We are a consumer toy brand and want a first drone for beginners: a small radio-controlled toy quadcopter with a cage round its propellers, for flying indoors.
A contract maker will build and pack it. Our 2.4 GHz handset already exists and is not part of this job.

1. We expect to sell 200,000 a year. It is a cheap toy, so where two solutions work, the cheaper one wins.
2. It must fit our carton: at most 190 mm across and 50 mm high.
3. It may weigh at most 40 g ready to fly, so that it does little harm when it hits someone.
4. It must hover for 4 minutes on a charge. With the battery half used, full throttle must still lift 1.4 times its weight.
5. It must hold its height by itself when the child lets go of the stick.
6. It must meet a wall at about 1 m/s and fly on. Take this as 8 N from the side, anywhere round it, without the guard touching a turning propeller. A ceiling or a flat hand may press on the top with 15 N.
7. After a fall from 1.5 m on to a hard floor it must fly again.
8. It must pass the European and American toy safety standards for ages eight and up. The battery must be out of reach without a tool.
9. It charges from a 5 V USB-C lead within 90 minutes, and obeys the handset at 30 m.
10. A parent must be able to change a propeller with a small screwdriver. Parts that look alike but differ must be marked, and the child must see which end is the front.

The designer's answer:

**How large a rotor belongs inside one ring**

The mass limit and the four minutes pull against each other, so I start with lift. I aim at 35 g and size the thrust for 37 g, which is 0.363 N, or 0.091 N a rotor in hover.

The carton allows 190 mm. If I keep 14.4 mm from blade tip to outside for gap, hoop and cushion, propellers of about 64 mm would fit. A 53.2 mm propeller should lift 0.156 N for 0.70 mNm at 21,000 rpm; a 64 mm one of the same shape takes (64/53.2)⁵ = 2.5 times the torque at a given speed. At full throttle it would hold a 6 x 20 mm coreless motor down to about 15,000 rpm, at 0.70 x 2.5 x (15/21)² = 0.9 mNm, above the 0.8 mNm at which I rate that motor. To use it fully I would need a larger motor or a reducer, with a gear, a shaft and bearings at every rotor, and the guard would grow with it. The smaller propeller goes straight on the motor's 0.8 mm shaft, and the craft comes out at 165 mm.

The motor gives 0.87 mNm/A through 1.7 ohms. With a half-used cell at 3.7 V and 0.14 ohms in cell, leads and board, 3.2 A leaves 3.25 V at the motors. They then turn at 20,400 rpm and lift 0.59 N in all, 1.6 times the weight. Hover takes 0.41 mNm, or 0.47 A a motor. Even if the cell supplies all of that, 1.88 A for four minutes is 0.125 Ah. A 200 mAh lithium pouch leaves over a third for friction and electronics, and its 25C rating allows 5 A. Brushless motors would last longer, but they need four three-phase drives; brushed ones need a transistor and a diode each. The motors' own sintered bushes carry the thrust.

The rotors stand 41.5 mm from the centre, so neighbours are 58.7 mm apart and their discs clear each other by 5.5 mm. The tips pass over the pod's edge, so its roof is a dome that falls away under them.

**Keeping walls, ceilings and hands off the blades**

Four separate hoops with the same tip gap would take 4 x 2π x 29.5 = 741 mm of rim. One hoop round everything takes 2π x 71 = 446 mm, so I use one, 2.9 mm outside the tips. A flange 2.4 mm deep stiffens its top, and 24 ribs under the flange back the cushion.

The cushion is a solid foam ring, 9.2 mm thick and 21.8 mm high. Its volume is about 74 cm³. At 0.035 g/cm³ it weighs 2.6 g; an ordinary foam of 0.15 g/cm³ would weigh 11 g and put the craft over 40 g. The same 2.6 g as a polypropylene strip would have a section of only 6 mm², with little depth to absorb a blow. The foam is made from a strip, laid round a hot mould that presses the section and fuses the butt joint.

Over the rotors lies a domed lattice: four bars from the hub, each forking into two branches that end in pads above the ring. For 15 N on the hub, I first consider the lattice alone. Its supports at the rim lie between the bars, 54 mm out as measured along a bar. Taken as flat, each bar sees 3.75 N x 54 mm = 203 N·mm on a section modulus of 1.5 mm³, or 135 MPa. The arch relieves some of that, but I won't rely on it. Instead a stem under the hub stands on a tube on the pod's dome. The bearing stress there is 15 N on at least 3.2 mm², under 5 MPa. A pin below the stem sits in the tube with 0.1 mm of play a side and centres the cage.

At the rim, four posts pass through the foam on to saddles, and a bowed strut joins each saddle to a motor holder. Posts, pads, hoop and lattice are one moulding, so four screws fix cage and cushion together.

**One frame, no slides in its mould**

At 200,000 a year every plastic piece is injection moulded. The frame, top shell, belly and cage are polypropylene, which is light and tough and lets hooks flex. The propellers are nylon, with blades 0.7 mm thick over most of their length.

The frame carries everything. Each motor drops into its holder from above, between three crush ribs, until it stands on the floor and two hooks snap 0.55 mm over its rim. Undercut hooks normally need slides. Here a window in each side of the holder lets the core reach the underside of the hook, and the same windows cool the can. The feet of the four holders are also the landing gear.

The leads leave the bottom of each motor, rise in a duct and lie in an open trough along the arm, which the top shell closes. Two webs of the frame rise inside the shell's arms; they deepen the root and fence in the leads.

**A pod that stays open until the last plug is in**

The cell lies lowest, between four walls of the belly. Above it is a round board, 33.6 mm across, with receiver, inertial sensor and a pressure sensor for holding height; a foam pad keeps rotor wash off that sensor. Three screws go through board and frame into the belly, two of them beside the USB-C socket, so that the plug's force goes into the belly's bosses. Foam tape between cell and board is squeezed from 3.0 to 2.1 mm and holds the cell down. Socket and switch face downward, so the toy charges lying on its cage. The aerial is a wire under the plastic dome.

The motors go into the frame, and the frame goes on to the belly with the cell's plug passed up through its ring. Then, with the pod still open above, come the board, its screws and all five plugs. The shell closes the pod with four screws from below. Propellers, foam and cage follow, with four more screws from below. Keys in shell and belly and two unevenly spaced pegs under the board allow one position only. One dot on a blade and its arm means clockwise, two mean anticlockwise. The two front propellers are blue and the rear two grey.

To change a propeller, one takes out the four ring screws, lifts off cage and foam and pulls the hub from its shaft. A motor also needs the top shell off.

**Against the brief**

1. Volume: moulded and pressed pieces suit 200,000 a year. Cost: not costed.
2. Size: met, 165 mm across of the 190 mm allowed, and 43 mm high of 50 mm.
3. Mass: estimated at 37 g as drawn, 2 g above my aim: the pieces add up to 36.6 g, and chips and solder bring the rest. That leaves 3 g for the stiffer guard of point 6 and the finger bars of point 8, neither of them drawn yet; to be tested by weighing. It depends on the light foam.
4. Hover and lift: 0.125 Ah of 0.2 Ah, and 1.6 times the weight. Both rest on a calculated propeller and are to be tested. At 40 g full throttle lifts 0.59 / 0.392 = 1.5 times the weight, less what the finger bars take; 1.4 must remain, which is 0.549 N, so they may take only 7% of the lift, and it must be measured with them in place.
5. Holding height: to be tested.
6. Side push of 8 N: missed. I estimate that the tips stay clear at a post and midway between two, but about 20° from a post the hoop brushes a tip from about 6 N. Between posts the branches also come near the yield of polypropylene. Before release the hoop must be made wider outward and the branches deeper, at the cost of mass, until the tips stay clear at 8 N all round; by how much has to be worked out. Top load of 15 N: to be tested, with low bearing stress at the stem; the bending of the dome's 0.8 mm wall round the tube is still to be calculated.
7. Fall: to be tested. It brings 0.037 x 9.81 x 1.5 = 0.54 J, against 0.019 J for the wall. The cage will bend on to the blades, so the controller watches the current and stops the motors within 0.1 s of a blocked rotor. Branches that come near yield at the wall's 8 N may stay bent after a fall; how deep they must be to spring back clear of the blades has to be worked out before release.
8. Battery behind screws: met. Toy standards: missed for fingers, the rest to be tested. The lattice stops a flat hand, but its openings are about 37 mm wide over a rotor's axis, so a finger can reach in and be cut. Before release, closer bars must keep a child's finger off the blades, over the rotors and also under them, where only arms and struts run; their spacing has to be worked out, and they cost mass and lift. This is the first point to take to the test house.
9. Charging: at 0.2 A the cell needs an hour plus the final taper; to be tested. Range: to be tested.
10. Marks and visible front: met. The marks show a mix-up but don't prevent one. Propeller change: four screws and a pull by hand; that the hub lets go before the motor's hooks do is to be tested.

design.py (build123d, millimetres) builds the pieces and their assembly, and ends with product, the parts list, where each made piece names the folder of its shop programs. Its other words: bodies: what moves as one, the first standing still; joins: how the copies of a body hold; joints: a tree, each at 0 in the pose drawn; holds_by: the pair that keeps a setting, or hand, or load; stops: copies that meet at the end of a range; cables: drawn only; order: each copy with the way it comes from, and how far; show: about six seconds of the product at work; yearly: how many are made in a year; spec: the ratings, loads, sizes and flows of such a product; drives: what moves each axis; balances: it walks, flies, swims or balances. Part 1 of 2:

FILE: design.py
"""Bumper Drone Mini: a toy quadcopter in a foam ring, under a domed lattice."""
import functools
import math

from build123d import *


# ---- Layout: the arms lie along x and y, and the nose points between the two blue rotors
ROTOR_R = 41.5
SEAM_Z = 13.0  # top shell on frame and belly
HEADING = -45
STATION_R = 77.0  # the four posts that tie cage, bumper and struts
DRAFT = 1.0
SENSES = (-1, 1, -1, 1)  # of the rotors at +x, +y, -x and -y, seen from above: -1 is clockwise

# ---- Screws: 1.4 mm self-tapping
SCREW_D, SCREW_HEAD_D, SCREW_HEAD_H = 1.4, 2.7, 1.15
SCREW_LONG, SCREW_SHORT = 8, 5  # each engages 2.5 diameters or more of plastic
PILOT_D, CLEAR_D, BOSS_D = 1.1, 1.6, 3.1
POD_SCREW_R = 21.4

# ---- Motor: coreless 0620, 6 x 20 with a 0.8 mm shaft; its leads leave the end cap's rear face
MOTOR_D, MOTOR_L, MOTOR_Z = 6.0, 20.0, 2.0
MOTOR_CAP_L, CAN_WALL = 1.5, 0.4
SHAFT_D, SHAFT_OUT = 0.8, 5.0
MAGNET_D, MAGNET_Z, BUSH_L = 4.1, 4.3, 1.5
WINDING_D, WINDING_WALL, WINDING_L, DISC_Z, DISC_T = 4.9, 0.25, 15.0, 3.4, 0.8
MOTOR_TOP = MOTOR_Z + MOTOR_L

# ---- Propeller
PROP_R, PROP_Z = 26.6, 22.5
HUB_D, HUB_H, BLADE_Z, HUB_NECK_D, HUB_NECK_H = 4.0, 7.5, 3.8, 3.4, 1.1
HUB_BORE_D, HUB_BORE_L = SHAFT_D + 0.1, MOTOR_TOP + SHAFT_OUT - PROP_Z  # pressed on until the shaft bottoms
HUB_GRIP_D, HUB_GRIP_L = SHAFT_D - 0.05, 2.5  # three short flats yield to the shaft, and let go before the motor's hooks do
BLADE_CAMBER, BLADE_CONING = 0.06, 1.2  # share of the chord; degrees
BLADE_SECTION = [(0.92, 0.75), (0.7, 0.9), (0.38, 0.98), (0.0, 1.0), (-0.38, 0.98), (-0.7, 0.9), (-0.92, 0.38)]  # place on the chord, share of the thickness
BLADE_ROWS = [  # radius, chord in plan, rise from trailing to leading edge, thickness; 0.7 is the least that fills
    (1.0, 2.8, 1.9, 1.2), (3.0, 4.0, 2.1, 1.0), (6.0, 5.6, 2.3, 0.8), (10.0, 6.9, 2.3, 0.72), (14.0, 7.4, 2.1, 0.7), (18.0, 7.1, 1.8, 0.7),
    (21.5, 6.1, 1.4, 0.7), (24.0, 4.7, 1.0, 0.7), (25.5, 3.2, 0.6, 0.7), (26.3, 1.8, 0.3, 0.7), (PROP_R, 0.9, 0.1, 0.65)]
MARK_D, MARK_PITCH, MARK_H, BLADE_MARK_ROW = 0.7, 1.0, 0.2, 2

# ---- Motor holder; x runs outward from the motor's axis
HOLDER_R, HOLDER_Z, HOLDER_TOP, HOLDER_LEAN = 4.1, 1.2, 19.0, 0.19
GRIP_RIB_W, GRIP, GRIP_ANGLE = 0.55, 0.05, 149  # three crush ribs keep the can upright and from turning
FOOT_R, FOOT_EDGE, FLOOR_HALF = 2.7, 0.9, 2.0
CHEEK_X, CHEEK_Y, CHEEK_Z = 3.0, 4.8, 1.8
WINDOW_HALF, WINDOW_TOP = 2.0, 15.3
EAR_ROOT, EAR_TIP, EAR_Y, EAR_TOP = 1.9, 1.4, 4.2, 23.4  # half widths, outer face at the tip, height
EAR_FLARE = 0.5  # eases the notch at the ear's root
HOOK_HALF, HOOK_REACH, HOOK_LAND, EAR_GAP = 1.2, 0.55, 0.2, 0.02
HOOK_Z = MOTOR_TOP + 0.35  # the hooks close over a can that is 0.2 long, in a seat that is 0.1 short
DUCT_X, DUCT_HALF, DUCT_EDGE = 5.4, 1.7, 0.6
WELL_X, WELL_Z = 1.0, 0.7  # the duct goes on under the end cap, where the leads turn
TONGUE_X, TONGUE_HALF, FIT = 2.6, 2.3, 0.1  # the shell's tongue between the cheeks, and the play between mouldings

# ---- Frame
FRAME_WALL = 0.75
ARM_PLAN = [(17.4, 4.25), (35.0, 2.45), (37.0, 2.6), (ROTOR_R - CHEEK_X + 0.2, 3.4)]  # radius, half width at the seam
ARM_Z, ARM_KNEE, ARM_LOW = 11.2, 23.3, 6.9  # underside at the pod, where it starts to fall, and at the holder
ARM_NICK_R, ARM_NICK = 28.3, 0.35
WEB_T, WEB_TOP, WEB_KNEE, WEB_END = 0.9, 16.5, 24.0, 31.5  # two webs rise inside the shell's arm: they deepen the root, and fence in the leads
RING_RI, RING_RO, RING_TOP = 17.2, 18.1, 13.6  # spigot for shell and belly
ARM_BOSS_D, ARM_BOSS_TOP = 2.9, RING_TOP  # a lead is pressed in on each side of it, well below the face on which the shell's boss lands
KEY_T, KEY_R, BELLY_KEY_TOP = 0.8, 17.2, 12.0  # a rib in the belly and one in the dome each find one notch in the ring
STRUT_W, STRUT_H, STRUT_EDGE, STRUT_Z, STRUT_KNEE, STRUT_END = 2.0, 2.5, 0.7, 2.6, 51.0, (72.7, 11.1)
STRUT_FLARE, SKID_W, SKID_Z, SKID_END = 0.8, 1.0, 1.1, 54.0  # the blend into the holder, and the rib under the root
SADDLE_RI, SADDLE_RO, SADDLE_HALF, SADDLE_TIP_HALF, SADDLE_CORNER = 71.8, 79.2, 3.1, 2.3, 1.0
SADDLE_LOW, SADDLE_Z, SADDLE_T, SADDLE_KNEE = 9.9, 12.1, 2.0, 75.3
SADDLE_SINK_D, SADDLE_SINK = SCREW_HEAD_D + 0.3, 0.9  # takes the screw's head
SADDLE_TOP = SADDLE_Z + SADDLE_T
SADDLE_BACK = [(SADDLE_RI, SADDLE_Z + 0.1), (SADDLE_RI + 1.6, SADDLE_Z + 0.6), (SADDLE_KNEE - 0.6, SADDLE_TOP)]

# ---- Top shell and belly
WALL, BELLY_WALL = 0.8, 0.7
DOME_R, DOME_TOP = 20.6, 26.6
DOME_Z = DOME_TOP - DOME_R
POD_R = math.sqrt(DOME_R**2 - (SEAM_Z - DOME_Z) ** 2)
SHELL_ARM_DRAFT, SHELL_ARM_EDGE, SPINE_H, SPINE_HALF, SPINE_END = 4, 0.8, 0.25, 1.2, 34.7
DIMPLE_R, DIMPLE_D = 31.5, 2.2  # holds the mark of the propeller's hand
RAMP_FOOT, RAMP_ANGLE, ARM_BLEND = 21.5, 18, 0.6  # the arm's back climbs on to the dome
TUBE_D, TUBE_BORE, TUBE_TOP, TUBE_BLEND = 4.0, 2.4, 36.5, 0.6  # with a wall that fills
BELLY_Z, BELLY_TOP, BELLY_EDGE = 5.2, SEAM_Z - 0.2, 0.7  # a shadow gap under the dome
BELLY_EAR_D, BELLY_EAR_T = 3.4, 1.7
VENT_W, VENT_L, VENT_PITCH, VENT_COUNT, VENT_U = 1.2, 2.4, 2.6, 5, 16.2
CELL_RIB_L, CELL_STOP_L, CELL_RIB_T, CELL_RIB_H, BOSS_TIE_W = 16.0, 6.0, 0.8, 4.0, 2.0

# ---- Cage
CROWN = [(0, 43.0), (37.2, 39.5), (77.0, 30.5)]  # radius and height of the lattice's top
BAR_W, BAR_H, BRANCH_H, BAR_DRAFT, BAR_BLEND = 2.25, 2.0, 1.4, 0.7, 1.6
FORK_R, BRANCH_END = CROWN[1][0], (75.0, 5.2)
FORK_DENT_R, HUB_DENT_D, HOOP_DENT_D, DENT_H, PIP_D, SMALL_PIP_D = 1.8, 2.8, 1.7, 0.4, 1.2, 0.7
NUB_D, NUB_H, NUB_AT = 1.0, 0.6, 0.65  # ejector pads under the branches
HOOP_RI, HOOP_RO, HOOP_Z, HOOP_TOP, HOOP_WALL = 71.0, 73.3, 21.6, 27.0, 0.7
HOOP_FLANGE, HOOP_RIB_T, HOOP_RIBS = 2.4, 0.8, 24  # the flange keeps the hoop off the blades, and ribs under it back the foam
PAD_RI, PAD_RO, PAD_Z, PAD_LIP_Z, SCOOP_Z = 75.0, 79.3, 29.4, 28.5, 24.0
PAD_HOLE_D, PAD_BROW = 2.0, 0.7
POST_D, POST_PILOT_L = 3.7, 4.6  # through the foam, down to the saddle
STEM_D, STEM_RIB_D, STEM_RIB_T = 3.3, 4.0, 1.6  # its shoulder and four round ribs stand on the dome's tube
PIN_D, PIN_L = TUBE_BORE - 2 * FIT, 9.3  # below the shoulder, as long as the tube that it sits in

# ---- Bumper: a solid strip of light foam, laid round with its ends butting and heat-pressed to a D section
FOAM_RI, FOAM_RO, FOAM_Z, FOAM_MID, FOAM_TOP = HOOP_RO, 82.5, 9.2, 20.0, 31.0
FOAM_CHIN, FOAM_BROW, FOAM_EDGE = (79.5, 12.3), (79.8, 28.3), 0.5  # radius and height on the D section
FOAM_PINCHES = [(24.0, 29.7, 12), (-14.0, 12.0, -20)]  # by pad and saddle: radius of the dent, its height at the post, its fall outward
FOAM_SEAM_W, FOAM_SEAM_H = 0.5, 0.25  # the line of the butt joint, which fuses in the press
FOAM_DENSITY = 0.035

# ---- Inside the pod; u points to the nose, v to its left
CELL_L, CELL_W, CELL_T = 27.5, 20.5, 7.2  # the largest sizes of a high-rate 702025 pouch with its protection board
TAPE_L, TAPE_W, TAPE_T = 7.0, 14.0, 3.0  # on the cell; bare board squeezes it by 30%, and 0.9 stays free under the parts for swelling
BOARD_D, BOARD_T, BOARD_Z = 33.6, 0.6, 15.2
BOARD_NOTCH_U, BOARD_NOTCH_W, BOARD_NOTCH_R = -13.0, 6.0, 1.0  # open to the rear, so that the board goes down past the cell's leads
MOUNT_U, MOUNT_V = 6.5, 13.3
BOARD_SCREWS = [(MOUNT_U, MOUNT_V), (MOUNT_U, -MOUNT_V), (-MOUNT_U, -MOUNT_V)]  # through board and frame into the belly, two beside the charging socket
BOARD_PEGS, PEG_D = [(-MOUNT_U, MOUNT_V), (15.0, 0.0)], 1.0  # unevenly spaced, so that the board fits one way only
LUG_Z, LUG_RIB_T, REST_D = 12.6, 1.2, 2.0  # the frame's lugs stand on the belly's bosses
SWITCH_AT, SWITCH_BODY, SWITCH_PITCH = (0.0, MOUNT_V), (8.6, 3.6, 3.5), 2.5  # SS-12D00
KNOB_W, KNOB_L, KNOB_TRAVEL = 1.5, 8.0, 2.0
USB_W, USB_T, USB_H = 8.94, 3.16, BOARD_Z - BELLY_Z  # USB Type-C, upright, 10 high: its mouth is flush with the belly
USB_MOUTH, USB_TONGUE = (8.34, 2.56, 6.2), (6.69, 0.7, 4.45)  # USB Type-C receptacle
USB_LEG_AT, USB_LEG_HOLE_D, USB_PEG_U, USB_PEG_HOLE_D, USB_FOOT_H = (2.4, 2.15), 0.7, 3.75, 0.66, 1.0
BT_PITCH, BT_W, BT_L, BT_H, BT_PIN_D, BT_HOLE_D = 2.0, 6.0, 7.5, 3.8, 1.0, 1.1  # BT2.0 cell connector, side entry
BT_DEPTH = 4.9
EZ_PITCH, EZ_W, EZ_L, EZ_H, EZ_MATED_H = 1.2, 4.2, 4.5, 1.2, 1.55  # Molex Pico-EZmate, two poles, mated from above
EZ_WALL, EZ_FLOOR, EZ_KEY = 0.45, 0.25, 0.6
CHARGE_AT, CELL_SOCKET_U, MOTOR_SOCKET_R = (0.0, -12.8), -5.7, 16.0  # the last two are mouths
CELL_PIN_U, BT_PIN_OUT = CELL_SOCKET_U + BT_L - 1.3, 0.15  # the pins are clipped after soldering, and the tape lies between them and the cell
PLUG_OUT, PLUG_GRIP, PIN_HOLE_D, PIN_W, PIN_L_OUT = 1.8, 0.04, 0.75, 0.5, 0.8
SENSOR_AT, SENSOR_BODY = (-2.2, -6.4), (2.0, 2.5, 0.95)  # BMP280
SENSOR_PAD_W, SENSOR_PAD_T, PAD_CORNER = 5.0, 3.0, 0.5  # open-cell, pressed over the sensor and stuck to the board by its rim only
AERIAL_AT, AERIAL_HOLE_D = (5.3, 10.4), 0.7
LEAD_D, CELL_LEAD_D, AERIAL_D = 0.65, 1.0, 0.5  # AWG 28, AWG 26 and solid wire
BOARD_TOP = BOARD_Z + BOARD_T
CELL_Z = BELLY_Z + BELLY_WALL

NOSE = Rot(0, 0, HEADING)
REAR = Plane.XZ.rotated((0, 0, HEADING + 180))  # the half plane in which round sections are drawn
UP, DOWN = (Align.CENTER, Align.CENTER, Align.MIN), (Align.CENTER, Align.CENTER, Align.MAX)
BEHIND = (Align.MAX, Align.CENTER, Align.MIN)


# ---------------------------------------------------------------- shared sketches and bodies
def lean(height, angle=DRAFT):
    return height * math.tan(math.radians(angle))


def outline(points, plane=Plane.XY):
    """A face through these corners, with the plane's normal."""
    face = Face(Wire.make_polygon([Vector(*p) for p in points]))
    return plane * (face if face.normal_at().Z > 0 else -face)


def both_sides(half):
    """Corners of an outline that is symmetric about x."""
    return [(x, -y) for x, y in half] + half[::-1]


def arm_half_width(r):
    (r0, w0), (r1, w1) = ARM_PLAN[:2]
    return w0 + (w1 - w0) * (r - r0) / (r1 - r0)


def web_half_width(r):
    """Of the two webs' outer faces, at the seam."""
    return arm_half_width(r) - WALL - FIT / 2


def arm_underside(r):
    return ARM_Z + (ARM_LOW - ARM_Z) * max(r - ARM_KNEE, 0) / (ARM_PLAN[-1][0] - ARM_KNEE)


def crown_z(r):
    arc = Edge.make_three_point_arc(*CROWN)
    return arc.arc_center.Y + math.sqrt(arc.radius**2 - (r - arc.arc_center.X) ** 2)


def crown_points(start, end, drop=0.0):
    return [(r, crown_z(r) - drop) for r in (start, (start + end) / 2, end)]


FORK = Vector(FORK_R, 0).rotate(Axis.Z, 45)
BRANCH_WAY = (Vector(*BRANCH_END) - FORK).normalized()


def branch_y(x, across=0.0):
    """Where a branch's middle line, or a line so far beside it, crosses x."""
    return FORK.Y + (x - FORK.X) * BRANCH_WAY.Y / BRANCH_WAY.X + across / BRANCH_WAY.X


def pad_plan(across, z):
    return outline(both_sides([(x, branch_y(x, across)) for x in (HOOP_RI - 2, FOAM_RO + 1)]), Plane.XY.offset(z))


PAD_UNDERSIDE = [(HOOP_RI + 0.6, SCOOP_Z - 1), (PAD_RI + 0.3, PAD_Z), (PAD_RO - 1.5, PAD_Z - 0.3), (PAD_RO - 0.4, PAD_LIP_Z)]


def strut_path():
    with BuildLine(Plane.XZ) as path:
        Line((ROTOR_R + HOLDER_R - 0.6, STRUT_Z), (STRUT_KNEE, STRUT_Z))
        TangentArc((STRUT_KNEE, STRUT_Z), STRUT_END, tangent=(1, 0))
    return path.wire()


def saddle_plan(grow=0.0, reach=SADDLE_RO):
    return outline(both_sides([(SADDLE_RI, SADDLE_HALF + grow), (SADDLE_RO, SADDLE_TIP_HALF + grow)] + [(reach, SADDLE_TIP_HALF + grow)] * (reach > SADDLE_RO)))


def holder_window():
    """The slot in a holder's side in which the can shows; it goes on behind the ear, up to the hook."""
    low, wall = WINDOW_HALF + HOLDER_LEAN, MOTOR_D / 2 + EAR_GAP
    draft = lean(HOOK_Z - WINDOW_TOP, DRAFT * 0.6)
    with BuildPart() as window:
        extrude(outline([(-low, -1), (low, -1), (WINDOW_HALF, WINDOW_TOP), (-WINDOW_HALF, WINDOW_TOP)], Plane.XZ.offset(FLOOR_HALF)), amount=CHEEK_Y)
        loft([outline([(-x, -FLOOR_HALF), (x, -FLOOR_HALF), (x, -y), (-x, -y)], Plane.XY.offset(z))
              for z, x, y in ((WINDOW_TOP, WINDOW_HALF, wall + draft), (HOOK_Z, WINDOW_HALF - draft, wall))], ruled=True)
    return window.part


def lead_duct():
    """The leads' way from under the end cap up to the arm, about the motor's axis. It is open below, clear of the floor."""
    with BuildPart() as duct:
        plan = [(FRAME_WALL - DUCT_X, DUCT_HALF - FRAME_WALL), (WELL_X, DUCT_HALF - FRAME_WALL)]
        extrude(outline(both_sides(plan), Plane.XY.offset(SEAM_Z)), amount=WELL_Z - SEAM_Z, taper=DRAFT * 0.6)
    return duct.part


def hand_mark(sense):
    """Where the dots stand along a blade or arm: one for a clockwise rotor, two for the other."""
    return [0.0] if sense < 0 else [-MARK_PITCH / 2, MARK_PITCH / 2]


def blade_point(row, s, side=0.0):
    """A point of a blade's section: s runs from -1 at the trailing edge to 1 at the leading edge, side from -1 below to 1 above."""
    r, chord, rise, thick = row
    return Vector(r, s * chord / 2, BLADE_Z + lean(r, BLADE_CONING) + s * rise / 2 + BLADE_CAMBER * chord * (0.5 - s * s) + side * thick / 2)


def blade_section(row):
    """A cambered shell: round in front, and bevelled to a fine trailing edge."""
    back, face = ([blade_point(row, s, side * share) for s, share in BLADE_SECTION] for side in (1, -1))
    points = [*back[3:], blade_point(row, -1), *face[::-1], blade_point(row, 1), *back[:3]]
    return Face(Wire([Edge.make_spline(points, periodic=True, parameters=list(range(len(points) + 1)))]))


# ---------------------------------------------------------------- moulded pieces
def frame_holder():
    """One motor holder, about the motor's axis."""
    bore, window = MOTOR_D / 2, holder_window()
    with BuildPart() as holder:
        # barrel: the outer half stands to the full height, the inner half ends at the seam
        with Locations(Location((0, 0, HOLDER_Z), (0, 0, -90))):
            Cone(HOLDER_R, HOLDER_R - HOLDER_LEAN, HOLDER_TOP - HOLDER_Z, arc_size=180, align=None)
        with Locations(Location((0, 0, HOLDER_Z), (0, 0, 90))):
            Cone(HOLDER_R - HOLDER_LEAN, HOLDER_R, SEAM_Z - HOLDER_Z, arc_size=180, align=None)
        # cheeks, widest at the seam
        rows = [(CHEEK_Z, HOLDER_LEAN - CHEEK_X, CHEEK_X + HOLDER_LEAN, CHEEK_Y - HOLDER_LEAN), (SEAM_Z, -CHEEK_X, CHEEK_X, CHEEK_Y),
                (HOLDER_TOP, 2 * HOLDER_LEAN - CHEEK_X, CHEEK_X - 2 * HOLDER_LEAN, CHEEK_Y - HOLDER_LEAN)]
        loft([outline(both_sides([(x0, y), (x1, y)]), Plane.XY.offset(z)) for z, x0, x1, y in rows], ruled=True)
        # ears, with hooks over the can's rim
        for side in (1, -1):
            inner = side * (bore - EAR_GAP)
            loft([outline([(-x, inner), (x, inner), (x, side * y), (-x, side * y)], Plane.XY.offset(z))
                  for z, x, y in ((HOLDER_TOP, EAR_ROOT + EAR_FLARE, CHEEK_Y - HOLDER_LEAN), (HOLDER_TOP + EAR_FLARE, EAR_ROOT - 0.05, CHEEK_Y - HOLDER_LEAN - 0.05), (EAR_TOP, EAR_TIP, EAR_Y))], ruled=True)
        # lead duct and foot
        extrude(outline(both_sides([(-DUCT_X, DUCT_HALF), (-bore, DUCT_HALF)]), Plane.XY.offset(ARM_LOW + 1)), amount=HOLDER_Z - ARM_LOW - 1, taper=DRAFT * 0.6)
        fillet(holder.edges().group_by(Axis.Z)[0].sort_by(Axis.X)[0], DUCT_EDGE)
        Cylinder(FOOT_R, MOTOR_Z, align=UP)
        fillet(holder.edges().group_by(Axis.Z)[0], FOOT_EDGE)
        # bore for the 6 mm can: it widens upward, and ribs with lead-ins take up the draft
        with BuildPart(mode=Mode.SUBTRACT), Locations((0, 0, MOTOR_Z)):
            Cone(bore, bore + HOLDER_LEAN, HOLDER_TOP - MOTOR_Z, align=UP)
            Box(MOTOR_D + 2, MOTOR_D, HOLDER_TOP, align=UP, mode=Mode.INTERSECT)
        grip, back = bore - GRIP, bore + 0.4
        for angle, top in ((0, HOLDER_TOP), (GRIP_ANGLE, SEAM_Z), (-GRIP_ANGLE, SEAM_Z)):
            rows = ((MOTOR_Z, grip), (top - 1, grip), (top, bore + HOLDER_LEAN + 0.05))
            loft([outline(both_sides([(x, GRIP_RIB_W / 2 - lean(z - MOTOR_Z, DRAFT * 0.6)) for x in (face, back)]), Plane.XY.offset(z).rotated((0, 0, angle))) for z, face in rows], ruled=True)
        with PolarLocations(0, 2):
            add(window, mode=Mode.SUBTRACT)
        extrude(outline(both_sides([(-HOLDER_R, TONGUE_HALF + FIT), (0, TONGUE_HALF + FIT)]), Plane.XY.offset(SEAM_Z)), amount=HOLDER_TOP, taper=-DRAFT, mode=Mode.SUBTRACT)
        for side in (1, -1):
            tip, root = side * (bore - HOOK_REACH), side * (bore + 0.3)
            extrude(outline([(root, HOOK_Z), (tip, HOOK_Z), (tip, HOOK_Z + HOOK_LAND), (side * (bore - EAR_GAP), EAR_TOP), (root, EAR_TOP)], Plane.YZ), amount=HOOK_HALF, both=True)
    return holder.part


def frame_strut():
    """The bow from a holder's foot to the ring, and the saddle on which foam and post stand."""
    path, root = strut_path(), ROTOR_R + HOLDER_R
    with BuildPart() as saddle:
        extrude(outline([*SADDLE_BACK, (SADDLE_RO, SADDLE_TOP), (SADDLE_RO, SADDLE_Z), (SADDLE_KNEE, SADDLE_Z), (FOAM_RI + 0.3, SADDLE_LOW), (SADDLE_RI, SADDLE_LOW)], Plane.XZ), amount=SADDLE_HALF + 1, both=True)
        with BuildSketch() as plan:
            add(saddle_plan())
            fillet(plan.vertices(), SADDLE_CORNER)
        extrude(amount=FOAM_MID, mode=Mode.INTERSECT)
        with Locations((STATION_R, 0, SADDLE_Z + SADDLE_SINK)):
            Cylinder(SADDLE_SINK_D / 2, SADDLE_SINK, align=DOWN, mode=Mode.SUBTRACT)
            Cylinder(CLEAR_D / 2, SADDLE_T, align=UP, mode=Mode.SUBTRACT)
    with BuildPart() as strut:
        with BuildSketch(Plane.YZ.offset((path @ 0).X)), Locations((0, STRUT_Z)):
            RectangleRounded(STRUT_W, STRUT_H, STRUT_EDGE)
        sweep(path=path)
        for x, grow in ((root - 0.7, STRUT_FLARE), (root + 0.2, STRUT_FLARE / 4), (root + 1.4, -0.05)):
            with BuildSketch(Plane.YZ.offset(x)), Locations((0, STRUT_Z + grow / 2 + 0.05)):
                RectangleRounded(STRUT_W + 2 * grow, STRUT_H + grow - 0.15, STRUT_EDGE)
        loft()
        extrude(outline([(root - 0.8, STRUT_Z), (root - 0.8, SKID_Z), (STRUT_KNEE, SKID_Z), (SKID_END, SKID_Z + 0.2), (SKID_END + 0.5, STRUT_Z)], Plane.XZ), amount=SKID_W / 2, both=True)
        add(saddle.part)
    return strut.part


def frame_arm():
    """A quarter of the frame: trough with its webs, holder and strut, along x."""
    end, holder, duct, strut = ARM_PLAN[-1][0], frame_holder(), lead_duct(), frame_strut()
    under = lambda lift: outline([(0, 0), (end + 1, 0), (end + 1, arm_underside(end + 1) + lift), (ARM_KNEE, ARM_Z + lift), (0, ARM_Z + lift)], Plane.XZ)
    between = lambda *radii: [(r, web_half_width(r) - WEB_T) for r in radii]
    with BuildPart() as trough:
        wide = [(r, arm_half_width(r) - FRAME_WALL) for r in (WEB_END + 1.5, ARM_PLAN[1][0])] + [(ROTOR_R - HOLDER_R, ARM_PLAN[1][1] - FRAME_WALL)]
        extrude(outline(both_sides(between(RING_RO + 0.2, WEB_END) + wide), Plane.XY.offset(SEAM_Z)), amount=ARM_LOW - SEAM_Z, taper=DRAFT)
        extrude(under(FRAME_WALL + 0.05), amount=10, both=True, mode=Mode.SUBTRACT)
    with BuildPart() as webs:
        extrude(outline(both_sides([(r, web_half_width(r)) for r in (RING_RI + 0.2, WEB_END + 1)]), Plane.XY.offset(SEAM_Z)), amount=WEB_TOP - SEAM_Z, taper=SHELL_ARM_DRAFT)
        extrude(outline(both_sides(between(RING_RI - 1, WEB_END + 2)), Plane.XY.offset(SEAM_Z)), amount=WEB_TOP - SEAM_Z, taper=-DRAFT * 0.6, mode=Mode.SUBTRACT)
        extrude(outline([(WEB_KNEE, WEB_TOP), (WEB_END - 0.2, SEAM_Z + 0.8), (WEB_END, SEAM_Z), (end, SEAM_Z), (end, WEB_TOP)], Plane.XZ), amount=10, both=True, mode=Mode.SUBTRACT)
    with BuildPart() as arm:
        extrude(outline(both_sides(ARM_PLAN), Plane.XY.offset(SEAM_Z)), amount=ARM_LOW - SEAM_Z - 1)
        # the outer end takes no draft: it lies inside the holder's cheeks over its whole depth
        draft(arm.faces().filter_by(Plane.XY, reverse=True).sort_by(Axis.X)[:-1], Plane.XY.offset(SEAM_Z), -2 * DRAFT)
        extrude(under(0), amount=10, both=True, mode=Mode.SUBTRACT)
        nick = [(ARM_NICK_R + side * x, arm_underside(ARM_NICK_R + side * x) + z) for side, x, z in ((-1, ARM_NICK + 0.1, -1), (1, ARM_NICK + 0.1, -1), (1, ARM_NICK, ARM_NICK), (-1, ARM_NICK, ARM_NICK))]
        extrude(outline(nick, Plane.XZ), amount=10, both=True, mode=Mode.SUBTRACT)
        with Locations((ROTOR_R, 0, 0)):
            Cylinder(MOTOR_D / 2 + 0.3, SEAM_Z, align=UP, mode=Mode.SUBTRACT)
            add(holder)
        add(strut)
        add(trough.part, mode=Mode.SUBTRACT)
        with Locations((ROTOR_R, 0, 0)):
            add(duct, mode=Mode.SUBTRACT)
        add(webs.part)
        with Locations((POD_SCREW_R, 0, ARM_BOSS_TOP)):
            Cone(ARM_BOSS_D / 2, ARM_BOSS_D / 2 - 0.03, ARM_BOSS_TOP - ARM_Z - FRAME_WALL / 2, align=DOWN)
            Cylinder(CLEAR_D / 2, ARM_BOSS_TOP, align=DOWN, mode=Mode.SUBTRACT)
    return arm.part


@functools.cache
def make_frame():
    arm, height = frame_arm(), BOARD_Z - LUG_Z
    with BuildPart() as frame:
        revolve(outline([(RING_RI, ARM_Z), (RING_RO - 0.05, ARM_Z), (RING_RO, SEAM_Z), (RING_RO - 0.2, RING_TOP), (RING_RI, RING_TOP), (RING_RI - 0.05, SEAM_Z)], Plane.XZ), Axis.Z)
        # notches for the belly's key, on the left, and for the dome's, on the right
        with Locations(NOSE * Pos(0, RING_RI, BELLY_KEY_TOP + FIT)):
            Box(KEY_T + 4 * FIT, 3, 2, align=DOWN, mode=Mode.SUBTRACT)
        with Locations(NOSE * Pos(0, -RING_RI, SEAM_Z)):
            Box(KEY_T + 4 * FIT, 3, 2, align=UP, mode=Mode.SUBTRACT)
        with PolarLocations(0, 4):
            add(arm)
        # three lugs and two rests with pegs carry the board, each on a rib from the ring
        for u, v in BOARD_SCREWS + BOARD_PEGS:
            r, turn = math.hypot(u, v), HEADING + math.degrees(math.atan2(v, u))
            rib = [(r, LUG_Z), (RING_RI + 0.5, LUG_Z), (RING_RI + 0.5, RING_TOP - 0.1), (BOARD_D / 2 - 0.2, BOARD_Z), (r, BOARD_Z)]
            extrude(outline(rib, Plane.XZ.rotated((0, 0, turn))), amount=LUG_RIB_T / 2, both=True)
            with Locations(NOSE * Pos(u, v, BOARD_Z)):
                if (u, v) in BOARD_SCREWS:
                    Cylinder(BOSS_D / 2, height, align=DOWN)
                    Cylinder(CLEAR_D / 2, height, align=DOWN, mode=Mode.SUBTRACT)
                else:
                    Cylinder(REST_D / 2, height, align=DOWN)
                    Cone(PEG_D / 2, PEG_D / 2 - 0.12, BOARD_T + 0.4, align=UP)
    return frame.part


def shell_arm(wall):
    """The back of one arm, or with a wall the room inside it."""
    start = 10.0
    plan = [(r, arm_half_width(r) - wall) for r in (start, ARM_PLAN[1][0])]
    plan += [(ROTOR_R - HOLDER_R, ARM_PLAN[1][1] - wall)] if wall else [ARM_PLAN[2], (ROTOR_R - CHEEK_X - FIT, ARM_PLAN[3][1] - 2 * FIT)]
    top = HOLDER_TOP - SPINE_H - wall
    with BuildPart() as arm:
        extrude(outline(both_sides(plan), Plane.XY.offset(SEAM_Z)), amount=10, taper=SHELL_ARM_DRAFT)
        extrude(outline([(start, top + lean(RAMP_FOOT - start, RAMP_ANGLE)), (RAMP_FOOT, top), (ROTOR_R, top), (ROTOR_R, DOME_TOP), (start, DOME_TOP)], Plane.XZ), amount=10, both=True, mode=Mode.SUBTRACT)
        if not wall:
            fillet([e for e in arm.edges() if min(v.Z for v in e.vertices()) > top - 0.01 and abs(e.center().Y) > 1], SHELL_ARM_EDGE)
            spine = [(RAMP_FOOT - 2, SPINE_HALF + 1), (SPINE_END, SPINE_HALF)]
            extrude(outline(both_sides(spine), Plane.XY.offset(top)), amount=SPINE_H, taper=30)
    return arm.part


@functools.cache
def make_top_shell():
    back, room = shell_arm(0), shell_arm(WALL)
    with BuildPart() as collar:  # closes the holder's inner side, round the can
        with Locations(Location((0, 0, SEAM_Z), (0, 0, 90))):
            Cone(HOLDER_R + FIT, HOLDER_R, HOLDER_TOP - SEAM_Z, arc_size=180, align=None)
        extrude(outline(both_sides([(-DUCT_X, HOLDER_R), (-CHEEK_X - FIT, HOLDER_R), (-CHEEK_X - FIT, TONGUE_HALF), (-TONGUE_X, TONGUE_HALF)]), Plane.XY.offset(SEAM_Z)),
                amount=HOLDER_TOP - SEAM_Z, taper=DRAFT * 0.6, mode=Mode.INTERSECT)
    with BuildPart() as shell:
        with Locations((0, 0, DOME_Z)):
            Sphere(DOME_R, rotation=(0, 0, 135))
        split(bisect_by=Plane.XY.offset(SEAM_Z))
        with Locations((0, 0, TUBE_TOP)):  # takes the cage's pin
            Cone(TUBE_D / 2 + 0.1, TUBE_D / 2, TUBE_TOP - DOME_TOP + 0.5, align=DOWN)
        fillet([e for e in shell.edges().filter_by(GeomType.CIRCLE) if e.radius < TUBE_D and e.center().Z < DOME_TOP + 1], TUBE_BLEND)
        with PolarLocations(0, 4):
            add(back)
        dome = shell.faces().filter_by(GeomType.SPHERE).edges()
        fillet([e for e in dome if SEAM_Z + 0.5 < e.center().Z < DOME_TOP - 2 and min(abs(e.center().X), abs(e.center().Y)) < ARM_PLAN[0][1] + 1], ARM_BLEND)
        with PolarLocations(ROTOR_R, 4):
            add(collar.part)
        with Locations((0, 0, DOME_Z)):
            Sphere(DOME_R - WALL, rotation=(0, 0, 135), mode=Mode.SUBTRACT)
        with PolarLocations(0, 4):
            add(room, mode=Mode.SUBTRACT)
        with Locations((0, 0, SEAM_Z)):
            with PolarLocations(ROTOR_R, 4):
                Cone(MOTOR_D / 2 + 2 * FIT, MOTOR_D / 2 + FIT, HOLDER_TOP - SEAM_Z, align=UP, mode=Mode.SUBTRACT)
        with Locations((0, 0, ARM_BOSS_TOP)), PolarLocations(POD_SCREW_R, 4):
            Cone(BOSS_D / 2 - 0.05, BOSS_D / 2, HOLDER_TOP - ARM_BOSS_TOP - WALL / 2, align=UP)
            Cylinder(PILOT_D / 2, HOLDER_TOP - ARM_BOSS_TOP - WALL, align=UP, mode=Mode.SUBTRACT)
            Cone(SCREW_D / 2, PILOT_D / 2, 0.3, align=UP, mode=Mode.SUBTRACT)
        with Locations((0, 0, TUBE_TOP)):
            Cone(TUBE_BORE / 2 - 0.1, TUBE_BORE / 2, TUBE_TOP - DOME_TOP, align=DOWN, mode=Mode.SUBTRACT)
            Cone(TUBE_BORE / 2 - 0.2, TUBE_BORE / 2 + 0.1, 0.5, align=DOWN, mode=Mode.SUBTRACT)
        # each arm shows the hand of its propeller, and a key turns the marks to their motors
        for k, sense in enumerate(SENSES):
            with Locations(Rot(0, 0, 90 * k) * Pos(DIMPLE_R, 0, HOLDER_TOP - MARK_H)):
                Cone(DIMPLE_D / 2 - 0.1, DIMPLE_D / 2, MARK_H, align=UP, mode=Mode.SUBTRACT)
                with Locations(*[(x, 0) for x in hand_mark(sense)]):
                    Cone(MARK_D / 2, MARK_D / 2 - 0.1, MARK_H, align=UP)
        in_wall = lambda r: (r, DOME_Z + math.sqrt((DOME_R - WALL / 2) ** 2 - r * r))
        key = [(KEY_R + 0.1, SEAM_Z + FIT), (POD_R - WALL / 2, SEAM_Z + FIT), in_wall(KEY_R)]
        extrude(outline(key, Plane.XZ.rotated((0, 0, HEADING - 90))), amount=KEY_T / 2, both=True)
    return shell.part


@functools.cache
def make_belly():
    low, floor = POD_R - lean(SEAM_Z - BELLY_Z), BELLY_Z + BELLY_WALL
    with BuildPart() as belly:
        with BuildSketch(Plane.XZ) as section:
            Polygon((0, BELLY_Z), (low, BELLY_Z), (POD_R, BELLY_TOP), (POD_R - BELLY_WALL, BELLY_TOP), (low - BELLY_WALL, floor), (0, floor), align=None)
            corners = [v for v in section.vertices() if v.X > 1 and v.Y < floor + 0.1]
            fillet(max(corners, key=lambda v: v.X), BELLY_EDGE)
            fillet(min((v for v in section.vertices() if v.X > 1 and abs(v.Y - floor) < 0.01), key=lambda v: v.X), BELLY_EDGE / 2)
        revolve(axis=Axis.Z)
        # a notch for each arm, and an ear under it
        with Locations((0, 0, ARM_Z)), PolarLocations(POD_R, 4):
            Box(4, 2 * (arm_half_width(RING_RO) + FIT), 3, align=UP, mode=Mode.SUBTRACT)
        with BuildSketch(Plane.XY.offset(ARM_Z)), PolarLocations(POD_SCREW_R, 4):
            RectangleRounded(BELLY_EAR_D, BELLY_EAR_D, 1.2)
            Rectangle(POD_SCREW_R - POD_R + BELLY_WALL / 2, BELLY_EAR_D, align=(Align.MAX, Align.CENTER))
        extrude(amount=-BELLY_EAR_T, taper=2 * DRAFT)
        with PolarLocations(POD_SCREW_R, 4):
            Cylinder(CLEAR_D / 2, SEAM_Z, align=UP, mode=Mode.SUBTRACT)
        # four walls seat the cell; a collar on one of them steadies the charging socket, and ties lead to the bosses
        wall_v = (CELL_W + CELL_RIB_T) / 2 + FIT
        with BuildSketch(Plane.XY.offset(floor)), Locations(NOSE):
            with GridLocations(0, 2 * wall_v, 1, 2):
                Rectangle(CELL_RIB_L, CELL_RIB_T)
            with GridLocations(CELL_L + CELL_RIB_T + 2 * FIT, 0, 2, 1):
                Rectangle(CELL_RIB_T, CELL_STOP_L)
        extrude(amount=CELL_RIB_H, taper=DRAFT * 0.6)
        with BuildSketch(Plane.XY.offset(floor)), Locations(NOSE):
            with Locations((0, -wall_v)):
                Rectangle(2 * MOUNT_U + BOSS_TIE_W, -CHARGE_AT[1] - wall_v + USB_T / 2 + FIT + CELL_RIB_T, align=(Align.CENTER, Align.MAX))
            with Locations((MOUNT_U, wall_v)):
                Rectangle(BOSS_TIE_W, MOUNT_V - wall_v, align=(Align.CENTER, Align.MIN))
        extrude(amount=CELL_RIB_H, taper=DRAFT * 0.6)
        # three bosses take the board's screws, and with them the push and pull of the charging plug
        with Locations(*[NOSE * Pos(u, v, LUG_Z) for u, v in BOARD_SCREWS]):
            Cone(BOSS_D / 2 + 0.1, BOSS_D / 2, LUG_Z - floor, align=DOWN)
            Cylinder(PILOT_D / 2, LUG_Z - floor - 0.5, align=DOWN, mode=Mode.SUBTRACT)
            Cone(PILOT_D / 2, SCREW_D / 2, 0.3, align=DOWN, mode=Mode.SUBTRACT)
        # key: in any other position it stands against the frame's ring
        with BuildSketch(Plane.XY.offset(floor)), Locations(NOSE * Pos(0, KEY_R)):
            Rectangle(KEY_T, low - BELLY_WALL / 4 - KEY_R, align=(Align.CENTER, Align.MIN))
        extrude(amount=BELLY_KEY_TOP - floor, taper=DRAFT * 0.6)
        # vents for the pressure sensor and the lights, and the switch's slot
        with BuildSketch(Plane.XY.offset(BELLY_Z)), Locations(NOSE):
            with GridLocations(2 * VENT_U, VENT_PITCH, 2, VENT_COUNT):
                SlotOverall(VENT_L, VENT_W)
            with Locations(SWITCH_AT):
                RectangleRounded(KNOB_W + KNOB_TRAVEL + 2, KNOB_W + 1, 0.5)
        extrude(amount=BELLY_WALL, taper=-2 * DRAFT, mode=Mode.SUBTRACT)
        # the charging socket's opening, with a lead-in from above
        with BuildSketch(Plane.XY.offset(BELLY_Z)), Locations(NOSE * Pos(*CHARGE_AT)):
            SlotOverall(USB_W + 2 * FIT, USB_T + 2 * FIT)
        extrude(amount=BELLY_WALL + CELL_RIB_H, taper=-DRAFT * 0.6, mode=Mode.SUBTRACT)
        with BuildSketch(Plane.XY.offset(floor + CELL_RIB_H)), Locations(NOSE * Pos(*CHARGE_AT)):
            SlotOverall(USB_W + 2 * FIT + 0.6, USB_T + 2 * FIT + 0.6)
        extrude(amount=-0.6, taper=30, mode=Mode.SUBTRACT)
        # between socket and pouch the wall goes on to the cell's full height
        with BuildSketch(Plane.XY.offset(floor)), Locations(NOSE * Pos(0, FIT / 4 - wall_v)):
            Rectangle(USB_W, CELL_RIB_T - FIT / 2)
        extrude(amount=CELL_T, taper=DRAFT * 0.6)
    return belly.part


def cage_lattice():
    """Four bars from the hub that fork into eight branches, on the crown."""
    reach = (HOOP_RI + 1 - FORK.X) / BRANCH_WAY.X
    angle = math.degrees(math.atan2(BRANCH_WAY.Y, BRANCH_WAY.X))
    with BuildPart() as lattice:
        with BuildSketch(Plane.XY.offset(CROWN[0][1] + 0.2)) as plan:
            with PolarLocations(0, 4, start_angle=45):
                Rectangle(FORK_R, BAR_W, align=(Align.MIN, Align.CENTER))
            with PolarLocations(FORK_R, 4, start_angle=45):
                for side in (1, -1):
                    Rectangle(reach, BAR_W, rotation=side * (45 - angle), align=(Align.MIN, Align.CENTER))
            fillet([v for v in plan.vertices() if math.hypot(v.X, v.Y) < FORK_R + 2 * BAR_W], BAR_BLEND)
        extrude(amount=HOOP_TOP - CROWN[0][1], taper=BAR_DRAFT)
        with BuildSketch(Plane.XZ):  # the bars are deeper than the branches
            with BuildLine():
                rows = [crown_points(0, STATION_R), crown_points(STATION_R, FORK_R + 1, BRANCH_H), crown_points(FORK_R + 0.6, 0, BAR_H)]
                for row, after in zip(rows, rows[1:] + rows[:1]):
                    ThreePointArc(*row)
                    Line(row[-1], after[0])
            make_face()
        revolve(axis=Axis.Z, mode=Mode.INTERSECT)
    return lattice.part


def cage_station():
    """The block on the hoop at which two branches end, with its pad and post; and the scoop that is taken out of it."""
    with BuildPart() as scoop:
        extrude(-pad_plan(-BAR_W / 2 + 0.1 + lean(10), SCOOP_Z + 10), amount=10, taper=DRAFT)
        foot, edge, brow = Vector(HOOP_RI + 0.1, SCOOP_Z), Vector(PAD_RI, crown_z(PAD_RI) + 0.1), (PAD_RI + PAD_BROW, crown_z(PAD_RI + PAD_BROW) + 0.15)
        slope = (edge - foot).normalized()
        with BuildSketch(REAR):
            with BuildLine():
                Polyline(brow, (brow[0], FOAM_TOP + 4), (HOOP_RI - 3, FOAM_TOP + 4), (HOOP_RI - 3, SCOOP_Z), foot, edge - slope * PAD_BROW * 1.3)
                TangentArc(edge - slope * PAD_BROW * 1.3, brow, tangent=slope)
            make_face()
        revolve(axis=Axis.Z, mode=Mode.INTERSECT)
    with BuildPart() as station:
        with BuildSketch(REAR):
            with BuildLine():
                start, brow, lip = (HOOP_RI - 0.25, crown_z(HOOP_RI - 0.25) + 0.05), (STATION_R + 0.5, CROWN[2][1] - 0.1), (PAD_RO, PAD_LIP_Z + 0.3)
                Polyline(brow, start, (HOOP_RI - 0.1, SCOOP_Z - 1), *PAD_UNDERSIDE, lip)
                TangentArc(brow, lip, tangent=Vector(*brow) - Vector(*start))
            make_face()
        revolve(axis=Axis.Z)
        extrude(pad_plan(BAR_W / 2 + 0.1, SCOOP_Z - 2), amount=12, taper=DRAFT * 0.6, mode=Mode.INTERSECT)
        with Locations((STATION_R, 0, SADDLE_TOP)):
            Cone(POST_D / 2 - 0.15, POST_D / 2, PAD_Z + 0.1 - SADDLE_TOP, align=UP)
        chamfer(station.edges().group_by(Axis.Z)[0], 0.3)
    return station.part, scoop.part


@functools.cache
def make_cage():
    lattice, (station, scoop), top = cage_lattice(), cage_station(), CROWN[0][1]
    flange, draft = HOOP_TOP - HOOP_FLANGE, lean(HOOP_TOP - HOOP_Z, DRAFT * 0.7)
    web = HOOP_RI + draft
    nubs = [FORK + (Vector(*BRANCH_END) - FORK) * NUB_AT]
    nubs += [Vector(nubs[0].X, -nubs[0].Y)]
    with BuildPart() as cage:
        revolve(outline([(HOOP_RI, HOOP_TOP), (web, HOOP_Z), (web + HOOP_WALL, HOOP_Z), (web + HOOP_WALL + draft, flange), (HOOP_RO, flange), (HOOP_RO, HOOP_TOP)], REAR), Axis.Z)
        with BuildSketch(Plane.XY.offset(flange)), PolarLocations(HOOP_RO - 0.02, HOOP_RIBS, start_angle=180 / HOOP_RIBS):
            Rectangle(HOOP_RO - HOOP_RI - 0.5, HOOP_RIB_T, align=(Align.MAX, Align.CENTER))
        extrude(amount=HOOP_Z + 1 - flange, taper=DRAFT * 0.6)
        add(lattice)
        with PolarLocations(0, 4):
            add(station)
            add(scoop, mode=Mode.SUBTRACT)
            with Locations(*[(p.X, p.Y, crown_z(p.length) - BRANCH_H - NUB_H) for p in nubs]):
                Cylinder(NUB_D / 2, BRANCH_H, align=UP)
        # each post is cored from the pad, and has a pilot hole for the saddle's screw
        with Locations((0, 0, SADDLE_TOP)), PolarLocations(STATION_R, 4):
            Cylinder(PILOT_D / 2, POST_PILOT_L, align=UP, mode=Mode.SUBTRACT)
            Cone(SCREW_D / 2, PILOT_D / 2, 0.3, align=UP, mode=Mode.SUBTRACT)
            with Locations((0, 0, POST_PILOT_L)):
                Cone(PAD_HOLE_D / 2 - 0.2, PAD_HOLE_D / 2, PAD_Z + 2 - SADDLE_TOP - POST_PILOT_L, align=UP, mode=Mode.SUBTRACT)
        # stem with four round ribs, on the dome's tube, and the pin inside it
        with Locations((0, 0, TUBE_TOP)):
            Cone(STEM_D / 2, STEM_D / 2 + 0.1, top - BAR_H / 2 - TUBE_TOP, align=UP)
            Cone(PIN_D / 2 - 0.1, PIN_D / 2, PIN_L, align=DOWN)
        chamfer([e for e in cage.edges().filter_by(GeomType.CIRCLE) if e.radius < PIN_D / 2 and e.arc_center.length < TUBE_TOP - PIN_L + 0.1], 0.3)
        with BuildSketch(Plane.XY.offset(TUBE_TOP)):
            SlotOverall(STEM_RIB_D, STEM_RIB_T)
            SlotOverall(STEM_RIB_D, STEM_RIB_T, rotation=90)
        extrude(amount=top - BAR_H / 2 - TUBE_TOP, taper=-DRAFT * 0.6)
        # gate wells, each with its pip, in hub, forks and hoop
        with Locations((0, 0, top - DENT_H)):
            Cone(HUB_DENT_D / 2 - 0.2, HUB_DENT_D / 2, DENT_H, align=UP, mode=Mode.SUBTRACT)
            Cylinder(PIP_D / 2, DENT_H, align=UP)
        with BuildSketch(Plane.XY.offset(CROWN[1][1] - DENT_H - 0.1)), PolarLocations(FORK_R, 4, start_angle=45):
            RegularPolygon(FORK_DENT_R, 3, rotation=180)
        extrude(amount=1, mode=Mode.SUBTRACT)
        with Locations((0, 0, CROWN[1][1] - DENT_H - 0.1)), PolarLocations(FORK_R, 4, start_angle=45):
            Cone(SMALL_PIP_D / 2, SMALL_PIP_D / 2 - 0.1, DENT_H, align=UP)
        with Locations((0, 0, HOOP_TOP - DENT_H)), PolarLocations((HOOP_RI + HOOP_RO) / 2, 4, start_angle=45):
            Cone(HOOP_DENT_D / 2 - 0.1, HOOP_DENT_D / 2, DENT_H, align=UP, mode=Mode.SUBTRACT)
            Cone(SMALL_PIP_D / 2, SMALL_PIP_D / 2 - 0.1, DENT_H - 0.1, align=UP)
    return cage.part


def foam_section(shrink=0.0):
    ri, low, top = FOAM_RI + shrink, FOAM_Z + shrink, FOAM_TOP - shrink
    edge = ri + lean(FOAM_TOP - FOAM_MID, DRAFT * 0.6)
    widest, chin, brow = (FOAM_RO - shrink, FOAM_MID), (FOAM_CHIN[0] - shrink, FOAM_CHIN[1] + shrink), (FOAM_BROW[0] - shrink, FOAM_BROW[1])
    with BuildSketch(Plane.XZ.rotated((0, 0, 180))) as section:
        with BuildLine():
            heel, ridge = (edge + FOAM_EDGE, low), (edge + FOAM_EDGE, top)
            Polyline(heel, (edge, low + FOAM_EDGE), (ri, FOAM_MID), (edge, top - FOAM_EDGE), ridge)
            Spline(widest, chin, heel, tangents=((0, -1), (-1, -0.2)))
            Spline(widest, brow, ridge, tangents=((0, 1), (-1, 0)))
        make_face()
    return section.sketch.face()

@functools.cache
def make_bumper():
    """The ring, with x toward the nose and its seam at the rear."""
    seam = math.degrees(FOAM_SEAM_W / STATION_R)
    with BuildPart() as cradle:
        extrude(outline([*SADDLE_BACK, (FOAM_RO, SADDLE_TOP), (FOAM_RO, 0), (SADDLE_RI, 0)], Plane.XZ), amount=SADDLE_HALF + 1, both=True)
        extrude(saddle_plan(FIT, FOAM_RO), amount=FOAM_MID, mode=Mode.INTERSECT)
    with BuildPart() as pinch:  # the room of one pad, post and saddle, and the dents round them
        extrude(pad_plan(BAR_W / 2 + 2 * FIT, SCOOP_Z - 2), amount=12)
        revolve(outline([*PAD_UNDERSIDE, (FOAM_RO, PAD_LIP_Z), (FOAM_RO, FOAM_TOP + 1), (PAD_UNDERSIDE[0][0], FOAM_TOP + 1)], REAR), Axis.Z, mode=Mode.INTERSECT)
        add(cradle.part)
        waist, half = POST_D / 2 - FIT / 2, FOAM_TOP - FOAM_MID
        with Locations((STATION_R, 0, FOAM_MID)):  # drafted both ways from the parting
            Cone(waist, waist + lean(half), half, align=UP)
            Cone(waist + lean(half), waist, half, align=DOWN)
        for r, z, fall in FOAM_PINCHES:
            with Locations(Pos(STATION_R, 0, z) * Rot(0, fall, 0) * Pos(0, 0, r)):
                Cylinder(abs(r), 14, rotation=(0, 90, 90))
    with BuildPart() as bumper:
        revolve(foam_section().rotate(Axis.Z, seam), Axis.Z, 360 - seam)
        revolve(foam_section(FOAM_SEAM_H), Axis.Z, seam)
        with PolarLocations(0, 4, start_angle=45):
            add(pinch.part, mode=Mode.SUBTRACT)
    return bumper.part


def propeller_blank(sense):
    """Hub and two blades as they turn anticlockwise, with the dots of that sense."""
    r, neck, row = HUB_D / 2, HUB_NECK_D / 2, BLADE_ROWS[BLADE_MARK_ROW]
    with BuildPart() as blade:
        loft([blade_section(each) for each in BLADE_ROWS])
        with Locations(*[blade_point(row, 0.5) + Vector(x, 0) for x in hand_mark(sense)]):
            Cone(MARK_D / 2 + 0.05, MARK_D / 2 - 0.05, row[3] / 2 + MARK_H, align=UP)
    with BuildPart() as propeller:
        with BuildSketch(Plane.YZ):
            with BuildLine():
                Polyline((0, HUB_H), (0, 0), (neck, 0), (neck + 0.05, HUB_NECK_H), (r - 0.05, HUB_NECK_H + 0.5), (r, BLADE_Z), (r - 0.05, HUB_H - r + 0.1))
                TangentArc((0, HUB_H), (r - 0.05, HUB_H - r + 0.1), tangent=(1, 0))
            make_face()
        revolve(axis=Axis.Z)
        with PolarLocations(0, 2):
            add(blade.part)
        # bore: a lead-in, a round length that guides the shaft, and the flats
        with BuildSketch():
            Circle(HUB_BORE_D / 2)
            RegularPolygon(HUB_GRIP_D / 2, 3, major_radius=False, mode=Mode.INTERSECT)
        extrude(amount=HUB_BORE_L, mode=Mode.SUBTRACT)
        guide = HUB_BORE_L - HUB_GRIP_L
        revolve(outline([(0, 0), (HUB_BORE_D / 2 + 0.3, 0), (HUB_BORE_D / 2 + 0.03, 0.4), (HUB_BORE_D / 2 + 0.02, guide - 0.3), (HUB_GRIP_D / 2 - 0.02, guide), (0, guide)], Plane.XZ), Axis.Z, mode=Mode.SUBTRACT)
    return propeller.part


@functools.cache
def make_propeller_ccw():
    return propeller_blank(1)


@functools.cache
def make_propeller_cw():
    blank = propeller_blank(-1)
    with BuildPart() as propeller:
        add(blank)
        mirror(about=Plane.XZ, mode=Mode.REPLACE)
    return propeller.part


# ---------------------------------------------------------------- board and die-cut pads
def board_holes():
    """Centre and diameter of each hole in the board."""
    pins = [(SWITCH_AT[0] + k * SWITCH_PITCH, SWITCH_AT[1]) for k in (-1, 0, 1)]
    usb = [((CHARGE_AT[0] + i * USB_LEG_AT[0], CHARGE_AT[1] + j * USB_LEG_AT[1]), USB_LEG_HOLE_D) for i in (-1, 1) for j in (-1, 1)]
    usb += [((CHARGE_AT[0] + i * USB_PEG_U, CHARGE_AT[1]), USB_PEG_HOLE_D) for i in (-1, 1)]
    cell = [((CELL_PIN_U, k * BT_PITCH / 2), BT_HOLE_D) for k in (-1, 1)]
    mounts = [(p, CLEAR_D) for p in BOARD_SCREWS] + [(p, PEG_D + 2 * FIT) for p in BOARD_PEGS]
    return mounts + [(p, PIN_HOLE_D) for p in pins] + usb + cell + [(AERIAL_AT, AERIAL_HOLE_D)]


def board_outline():
    with BuildSketch() as plan:
        Circle(BOARD_D / 2)
        with Locations((BOARD_NOTCH_U, 0)):
            RectangleRounded(10, BOARD_NOTCH_W, BOARD_NOTCH_R, align=(Align.MAX, Align.CENTER), mode=Mode.SUBTRACT)
    return plan.face()


def make_flight_board():
    with BuildPart() as board:
        extrude(board_outline(), amount=BOARD_T)
        for at, d in board_holes():
            with Locations(at):
                Hole(d / 2)
    return board.part


def make_cell_tape():
    with BuildPart() as tape:
        with BuildSketch():
            RectangleRounded(TAPE_L, TAPE_W, PAD_CORNER)
        extrude(amount=TAPE_T)
    return tape.part


def make_sensor_pad():
    with BuildPart() as pad:
        with BuildSketch():
            RectangleRounded(SENSOR_PAD_W, SENSOR_PAD_W, PAD_CORNER)
        extrude(amount=SENSOR_PAD_T)
    return pad.part


# ---------------------------------------------------------------- bought parts
def make_motor_can():
    """The can, with the magnet that stands in it and the two bushes in the magnet's sleeve."""
    r, bush, sleeve = MOTOR_D / 2, SHAFT_D / 2 + 0.02, SHAFT_D / 2 + 0.4
    with BuildPart() as can:
        revolve(outline([(r, MOTOR_CAP_L), (r, MOTOR_L - 0.2), (r - 0.2, MOTOR_L), (bush, MOTOR_L), (bush, MOTOR_L - BUSH_L), (sleeve, MOTOR_L - BUSH_L), (sleeve, MAGNET_Z + BUSH_L),
                         (bush, MAGNET_Z + BUSH_L), (bush, MAGNET_Z), (MAGNET_D / 2, MAGNET_Z), (MAGNET_D / 2, MOTOR_L - CAN_WALL), (r - CAN_WALL, MOTOR_L - CAN_WALL), (r - CAN_WALL, MOTOR_CAP_L)], Plane.XZ), Axis.Z)
    return can.part


def make_motor_cap():
    """The end cap, with the shaft's thrust face and two brushes."""
    r, floor, top = MOTOR_D / 2 - CAN_WALL, 1.0, DISC_Z - 0.4
    with BuildPart() as cap:
        revolve(outline([(0, 0), (r - 0.3, 0), (r, 0.3), (r, top), (r - 0.6, top), (r - 0.6, floor), (0, floor)], Plane.XZ), Axis.Z)
        with Locations((0, 0, top - 0.9)), GridLocations(0, SHAFT_D + 0.8, 1, 2):
            Box(2 * r - 1, 0.15, 0.6, align=UP)
    return cap.part


def make_motor_rotor():
    """Shaft, commutator, disc and the cup of copper wire."""
    r, out, disc = SHAFT_D / 2, WINDING_D / 2, DISC_Z + DISC_T
    with BuildPart() as rotor:
        revolve(outline([(0, 1.05), (r, 1.05), (r, 1.8), (r + 0.3, 1.8), (r + 0.3, DISC_Z), (out, DISC_Z), (out, DISC_Z + WINDING_L), (out - WINDING_WALL, DISC_Z + WINDING_L), (out - WINDING_WALL, disc),
                         (r, disc), (r, MOTOR_L + SHAFT_OUT - 0.15), (r - 0.15, MOTOR_L + SHAFT_OUT), (0, MOTOR_L + SHAFT_OUT)], Plane.XZ), Axis.Z)
    return rotor.part


def make_cell():
    with BuildPart() as cell:
        Box(CELL_L, CELL_W, CELL_T, align=UP)
        fillet(cell.edges().filter_by(Axis.X), 1.6)
        chamfer(cell.faces().filter_by(Axis.X).edges(), 0.6)
    return cell.part


def make_switch():
    length, width, height = SWITCH_BODY
    with BuildPart() as switch:
        Box(length, width, height, align=UP)
        with Locations((0, 0, height - 2)):
            Box(KNOB_W + KNOB_TRAVEL + 2.4, KNOB_W + 1, 1.6, align=UP, mode=Mode.SUBTRACT)
            Box(KNOB_W + KNOB_TRAVEL, KNOB_W + FIT, 2, align=UP, mode=Mode.SUBTRACT)
        with GridLocations(SWITCH_PITCH, 0, 3, 1):
            Box(PIN_W, PIN_W, BOARD_T + PIN_L_OUT, align=DOWN)
    return switch.part


def make_switch_slider():
    with BuildPart() as slider:
        with Locations((0, 0, SWITCH_BODY[2] - 1.95)):
            Box(KNOB_W + 2.2, KNOB_W + 0.9, 1.5, align=UP)
            Box(KNOB_W, KNOB_W, KNOB_L + 1.95, align=UP)
    return slider.part


def make_charging_socket():
    """A USB Type-C shell with its tongue, on a foot with four legs and two pegs."""
    leg = USB_LEG_HOLE_D - FIT
    with BuildPart() as socket:
        with BuildSketch():
            SlotOverall(USB_W, USB_T)
        extrude(amount=USB_H)
        with BuildSketch(Plane.XY.offset(USB_H)):
            SlotOverall(*USB_MOUTH[:2])
        extrude(amount=-USB_MOUTH[2], mode=Mode.SUBTRACT)
        with Locations((0, 0, USB_H - USB_MOUTH[2])):
            Box(*USB_TONGUE, align=UP)
        Box(2 * USB_LEG_AT[0] + leg + FIT, 2 * USB_LEG_AT[1] + leg + FIT, USB_FOOT_H, align=UP)
        with GridLocations(2 * USB_LEG_AT[0], 2 * USB_LEG_AT[1], 2, 2):
            Cylinder(leg / 2, BOARD_T + 0.3, align=DOWN)
        with GridLocations(2 * USB_PEG_U, 0, 2, 1):
            Cylinder(USB_PEG_HOLE_D / 2 - FIT, BOARD_T - FIT, align=DOWN)
    return socket.part


def motor_plug_plan(grip=0.0):
    """The plug's outline behind the socket's mouth at x = 0, with one corner cut as its key."""
    front, back, half = -EZ_WALL + grip / 2, EZ_WALL - EZ_L - grip / 2, EZ_W / 2 - EZ_WALL + grip / 2
    return outline([(front, -half), (front, half), (back + EZ_KEY, half), (back, half - EZ_KEY), (back, -half)], Plane.XY.offset(EZ_FLOOR))


def make_motor_socket():
    """An open tray, with a gap in front for the leads."""
    with BuildPart() as socket:
        Box(EZ_L, EZ_W, EZ_H, align=BEHIND)
        extrude(motor_plug_plan(), amount=EZ_H, mode=Mode.SUBTRACT)
        with Locations((0, 0, EZ_FLOOR)):
            Box(2 * EZ_WALL, 2 * EZ_PITCH, EZ_H, align=BEHIND, mode=Mode.SUBTRACT)
    return socket.part


def make_motor_plug():
    with BuildPart() as plug:
        extrude(motor_plug_plan(PLUG_GRIP), amount=EZ_MATED_H - EZ_FLOOR)
        chamfer(plug.edges().group_by(Axis.Z)[0], 0.15)
    return plug.part


def make_cell_socket():
    """A shrouded header that lies on the board, with its mouth at x = 0 and a key slot on top."""
    with BuildPart() as socket:
        Box(BT_L, BT_W, BT_H, align=BEHIND)
        with Locations((0, 0, 0.5)):
            Box(BT_DEPTH, BT_W - 1, BT_H - 1, align=BEHIND, mode=Mode.SUBTRACT)
            Box(BT_L * 0.4, 1.0, BT_H, align=BEHIND, mode=Mode.SUBTRACT)
        with Locations((CELL_SOCKET_U - CELL_PIN_U, 0, 0)), GridLocations(0, BT_PITCH, 1, 2):
            Cylinder(BT_PIN_D / 2, BOARD_T + BT_PIN_OUT, align=DOWN)
    return socket.part


def make_cell_plug():
    with BuildPart() as plug:
        with Locations((PLUG_OUT, 0, 0.5)):
            Box(BT_DEPTH + PLUG_OUT, BT_W - 1 + PLUG_GRIP, BT_H - 1, align=BEHIND)
            Box(BT_L * 0.3 + PLUG_OUT, 0.9, BT_H - 0.6, align=BEHIND)
    return plug.part


def make_pressure_sensor():
    with BuildPart() as sensor:
        Box(*SENSOR_BODY, align=UP)
    return sensor.part


def make_screw(length):
    r, head = SCREW_D / 2, SCREW_HEAD_D / 2
    with BuildPart() as screw:
        revolve(outline([(0, -length), (0.15, -length), (r, 1.1 - length), (r, 0), (head, 0), (head, 0.65), (head - 0.4, SCREW_HEAD_H), (0, SCREW_HEAD_H)], Plane.XZ), Axis.Z)
        with Locations((0, 0, SCREW_HEAD_H)), PolarLocations(0, 2, angular_range=180):
            Box(1.4, 0.35, 0.6, align=DOWN, mode=Mode.SUBTRACT)
    return screw.part


# ---------------------------------------------------------------- assembly
ARMS = [Rot(0, 0, 90 * k) for k in range(4)]
MOTORS = [arm * Pos(ROTOR_R, 0, MOTOR_Z) for arm in ARMS]
PROPS = [arm * Pos(ROTOR_R, 0, PROP_Z) * Rot(0, 0, turn) for arm, turn in zip(ARMS, (93, 90, 88, 90))]
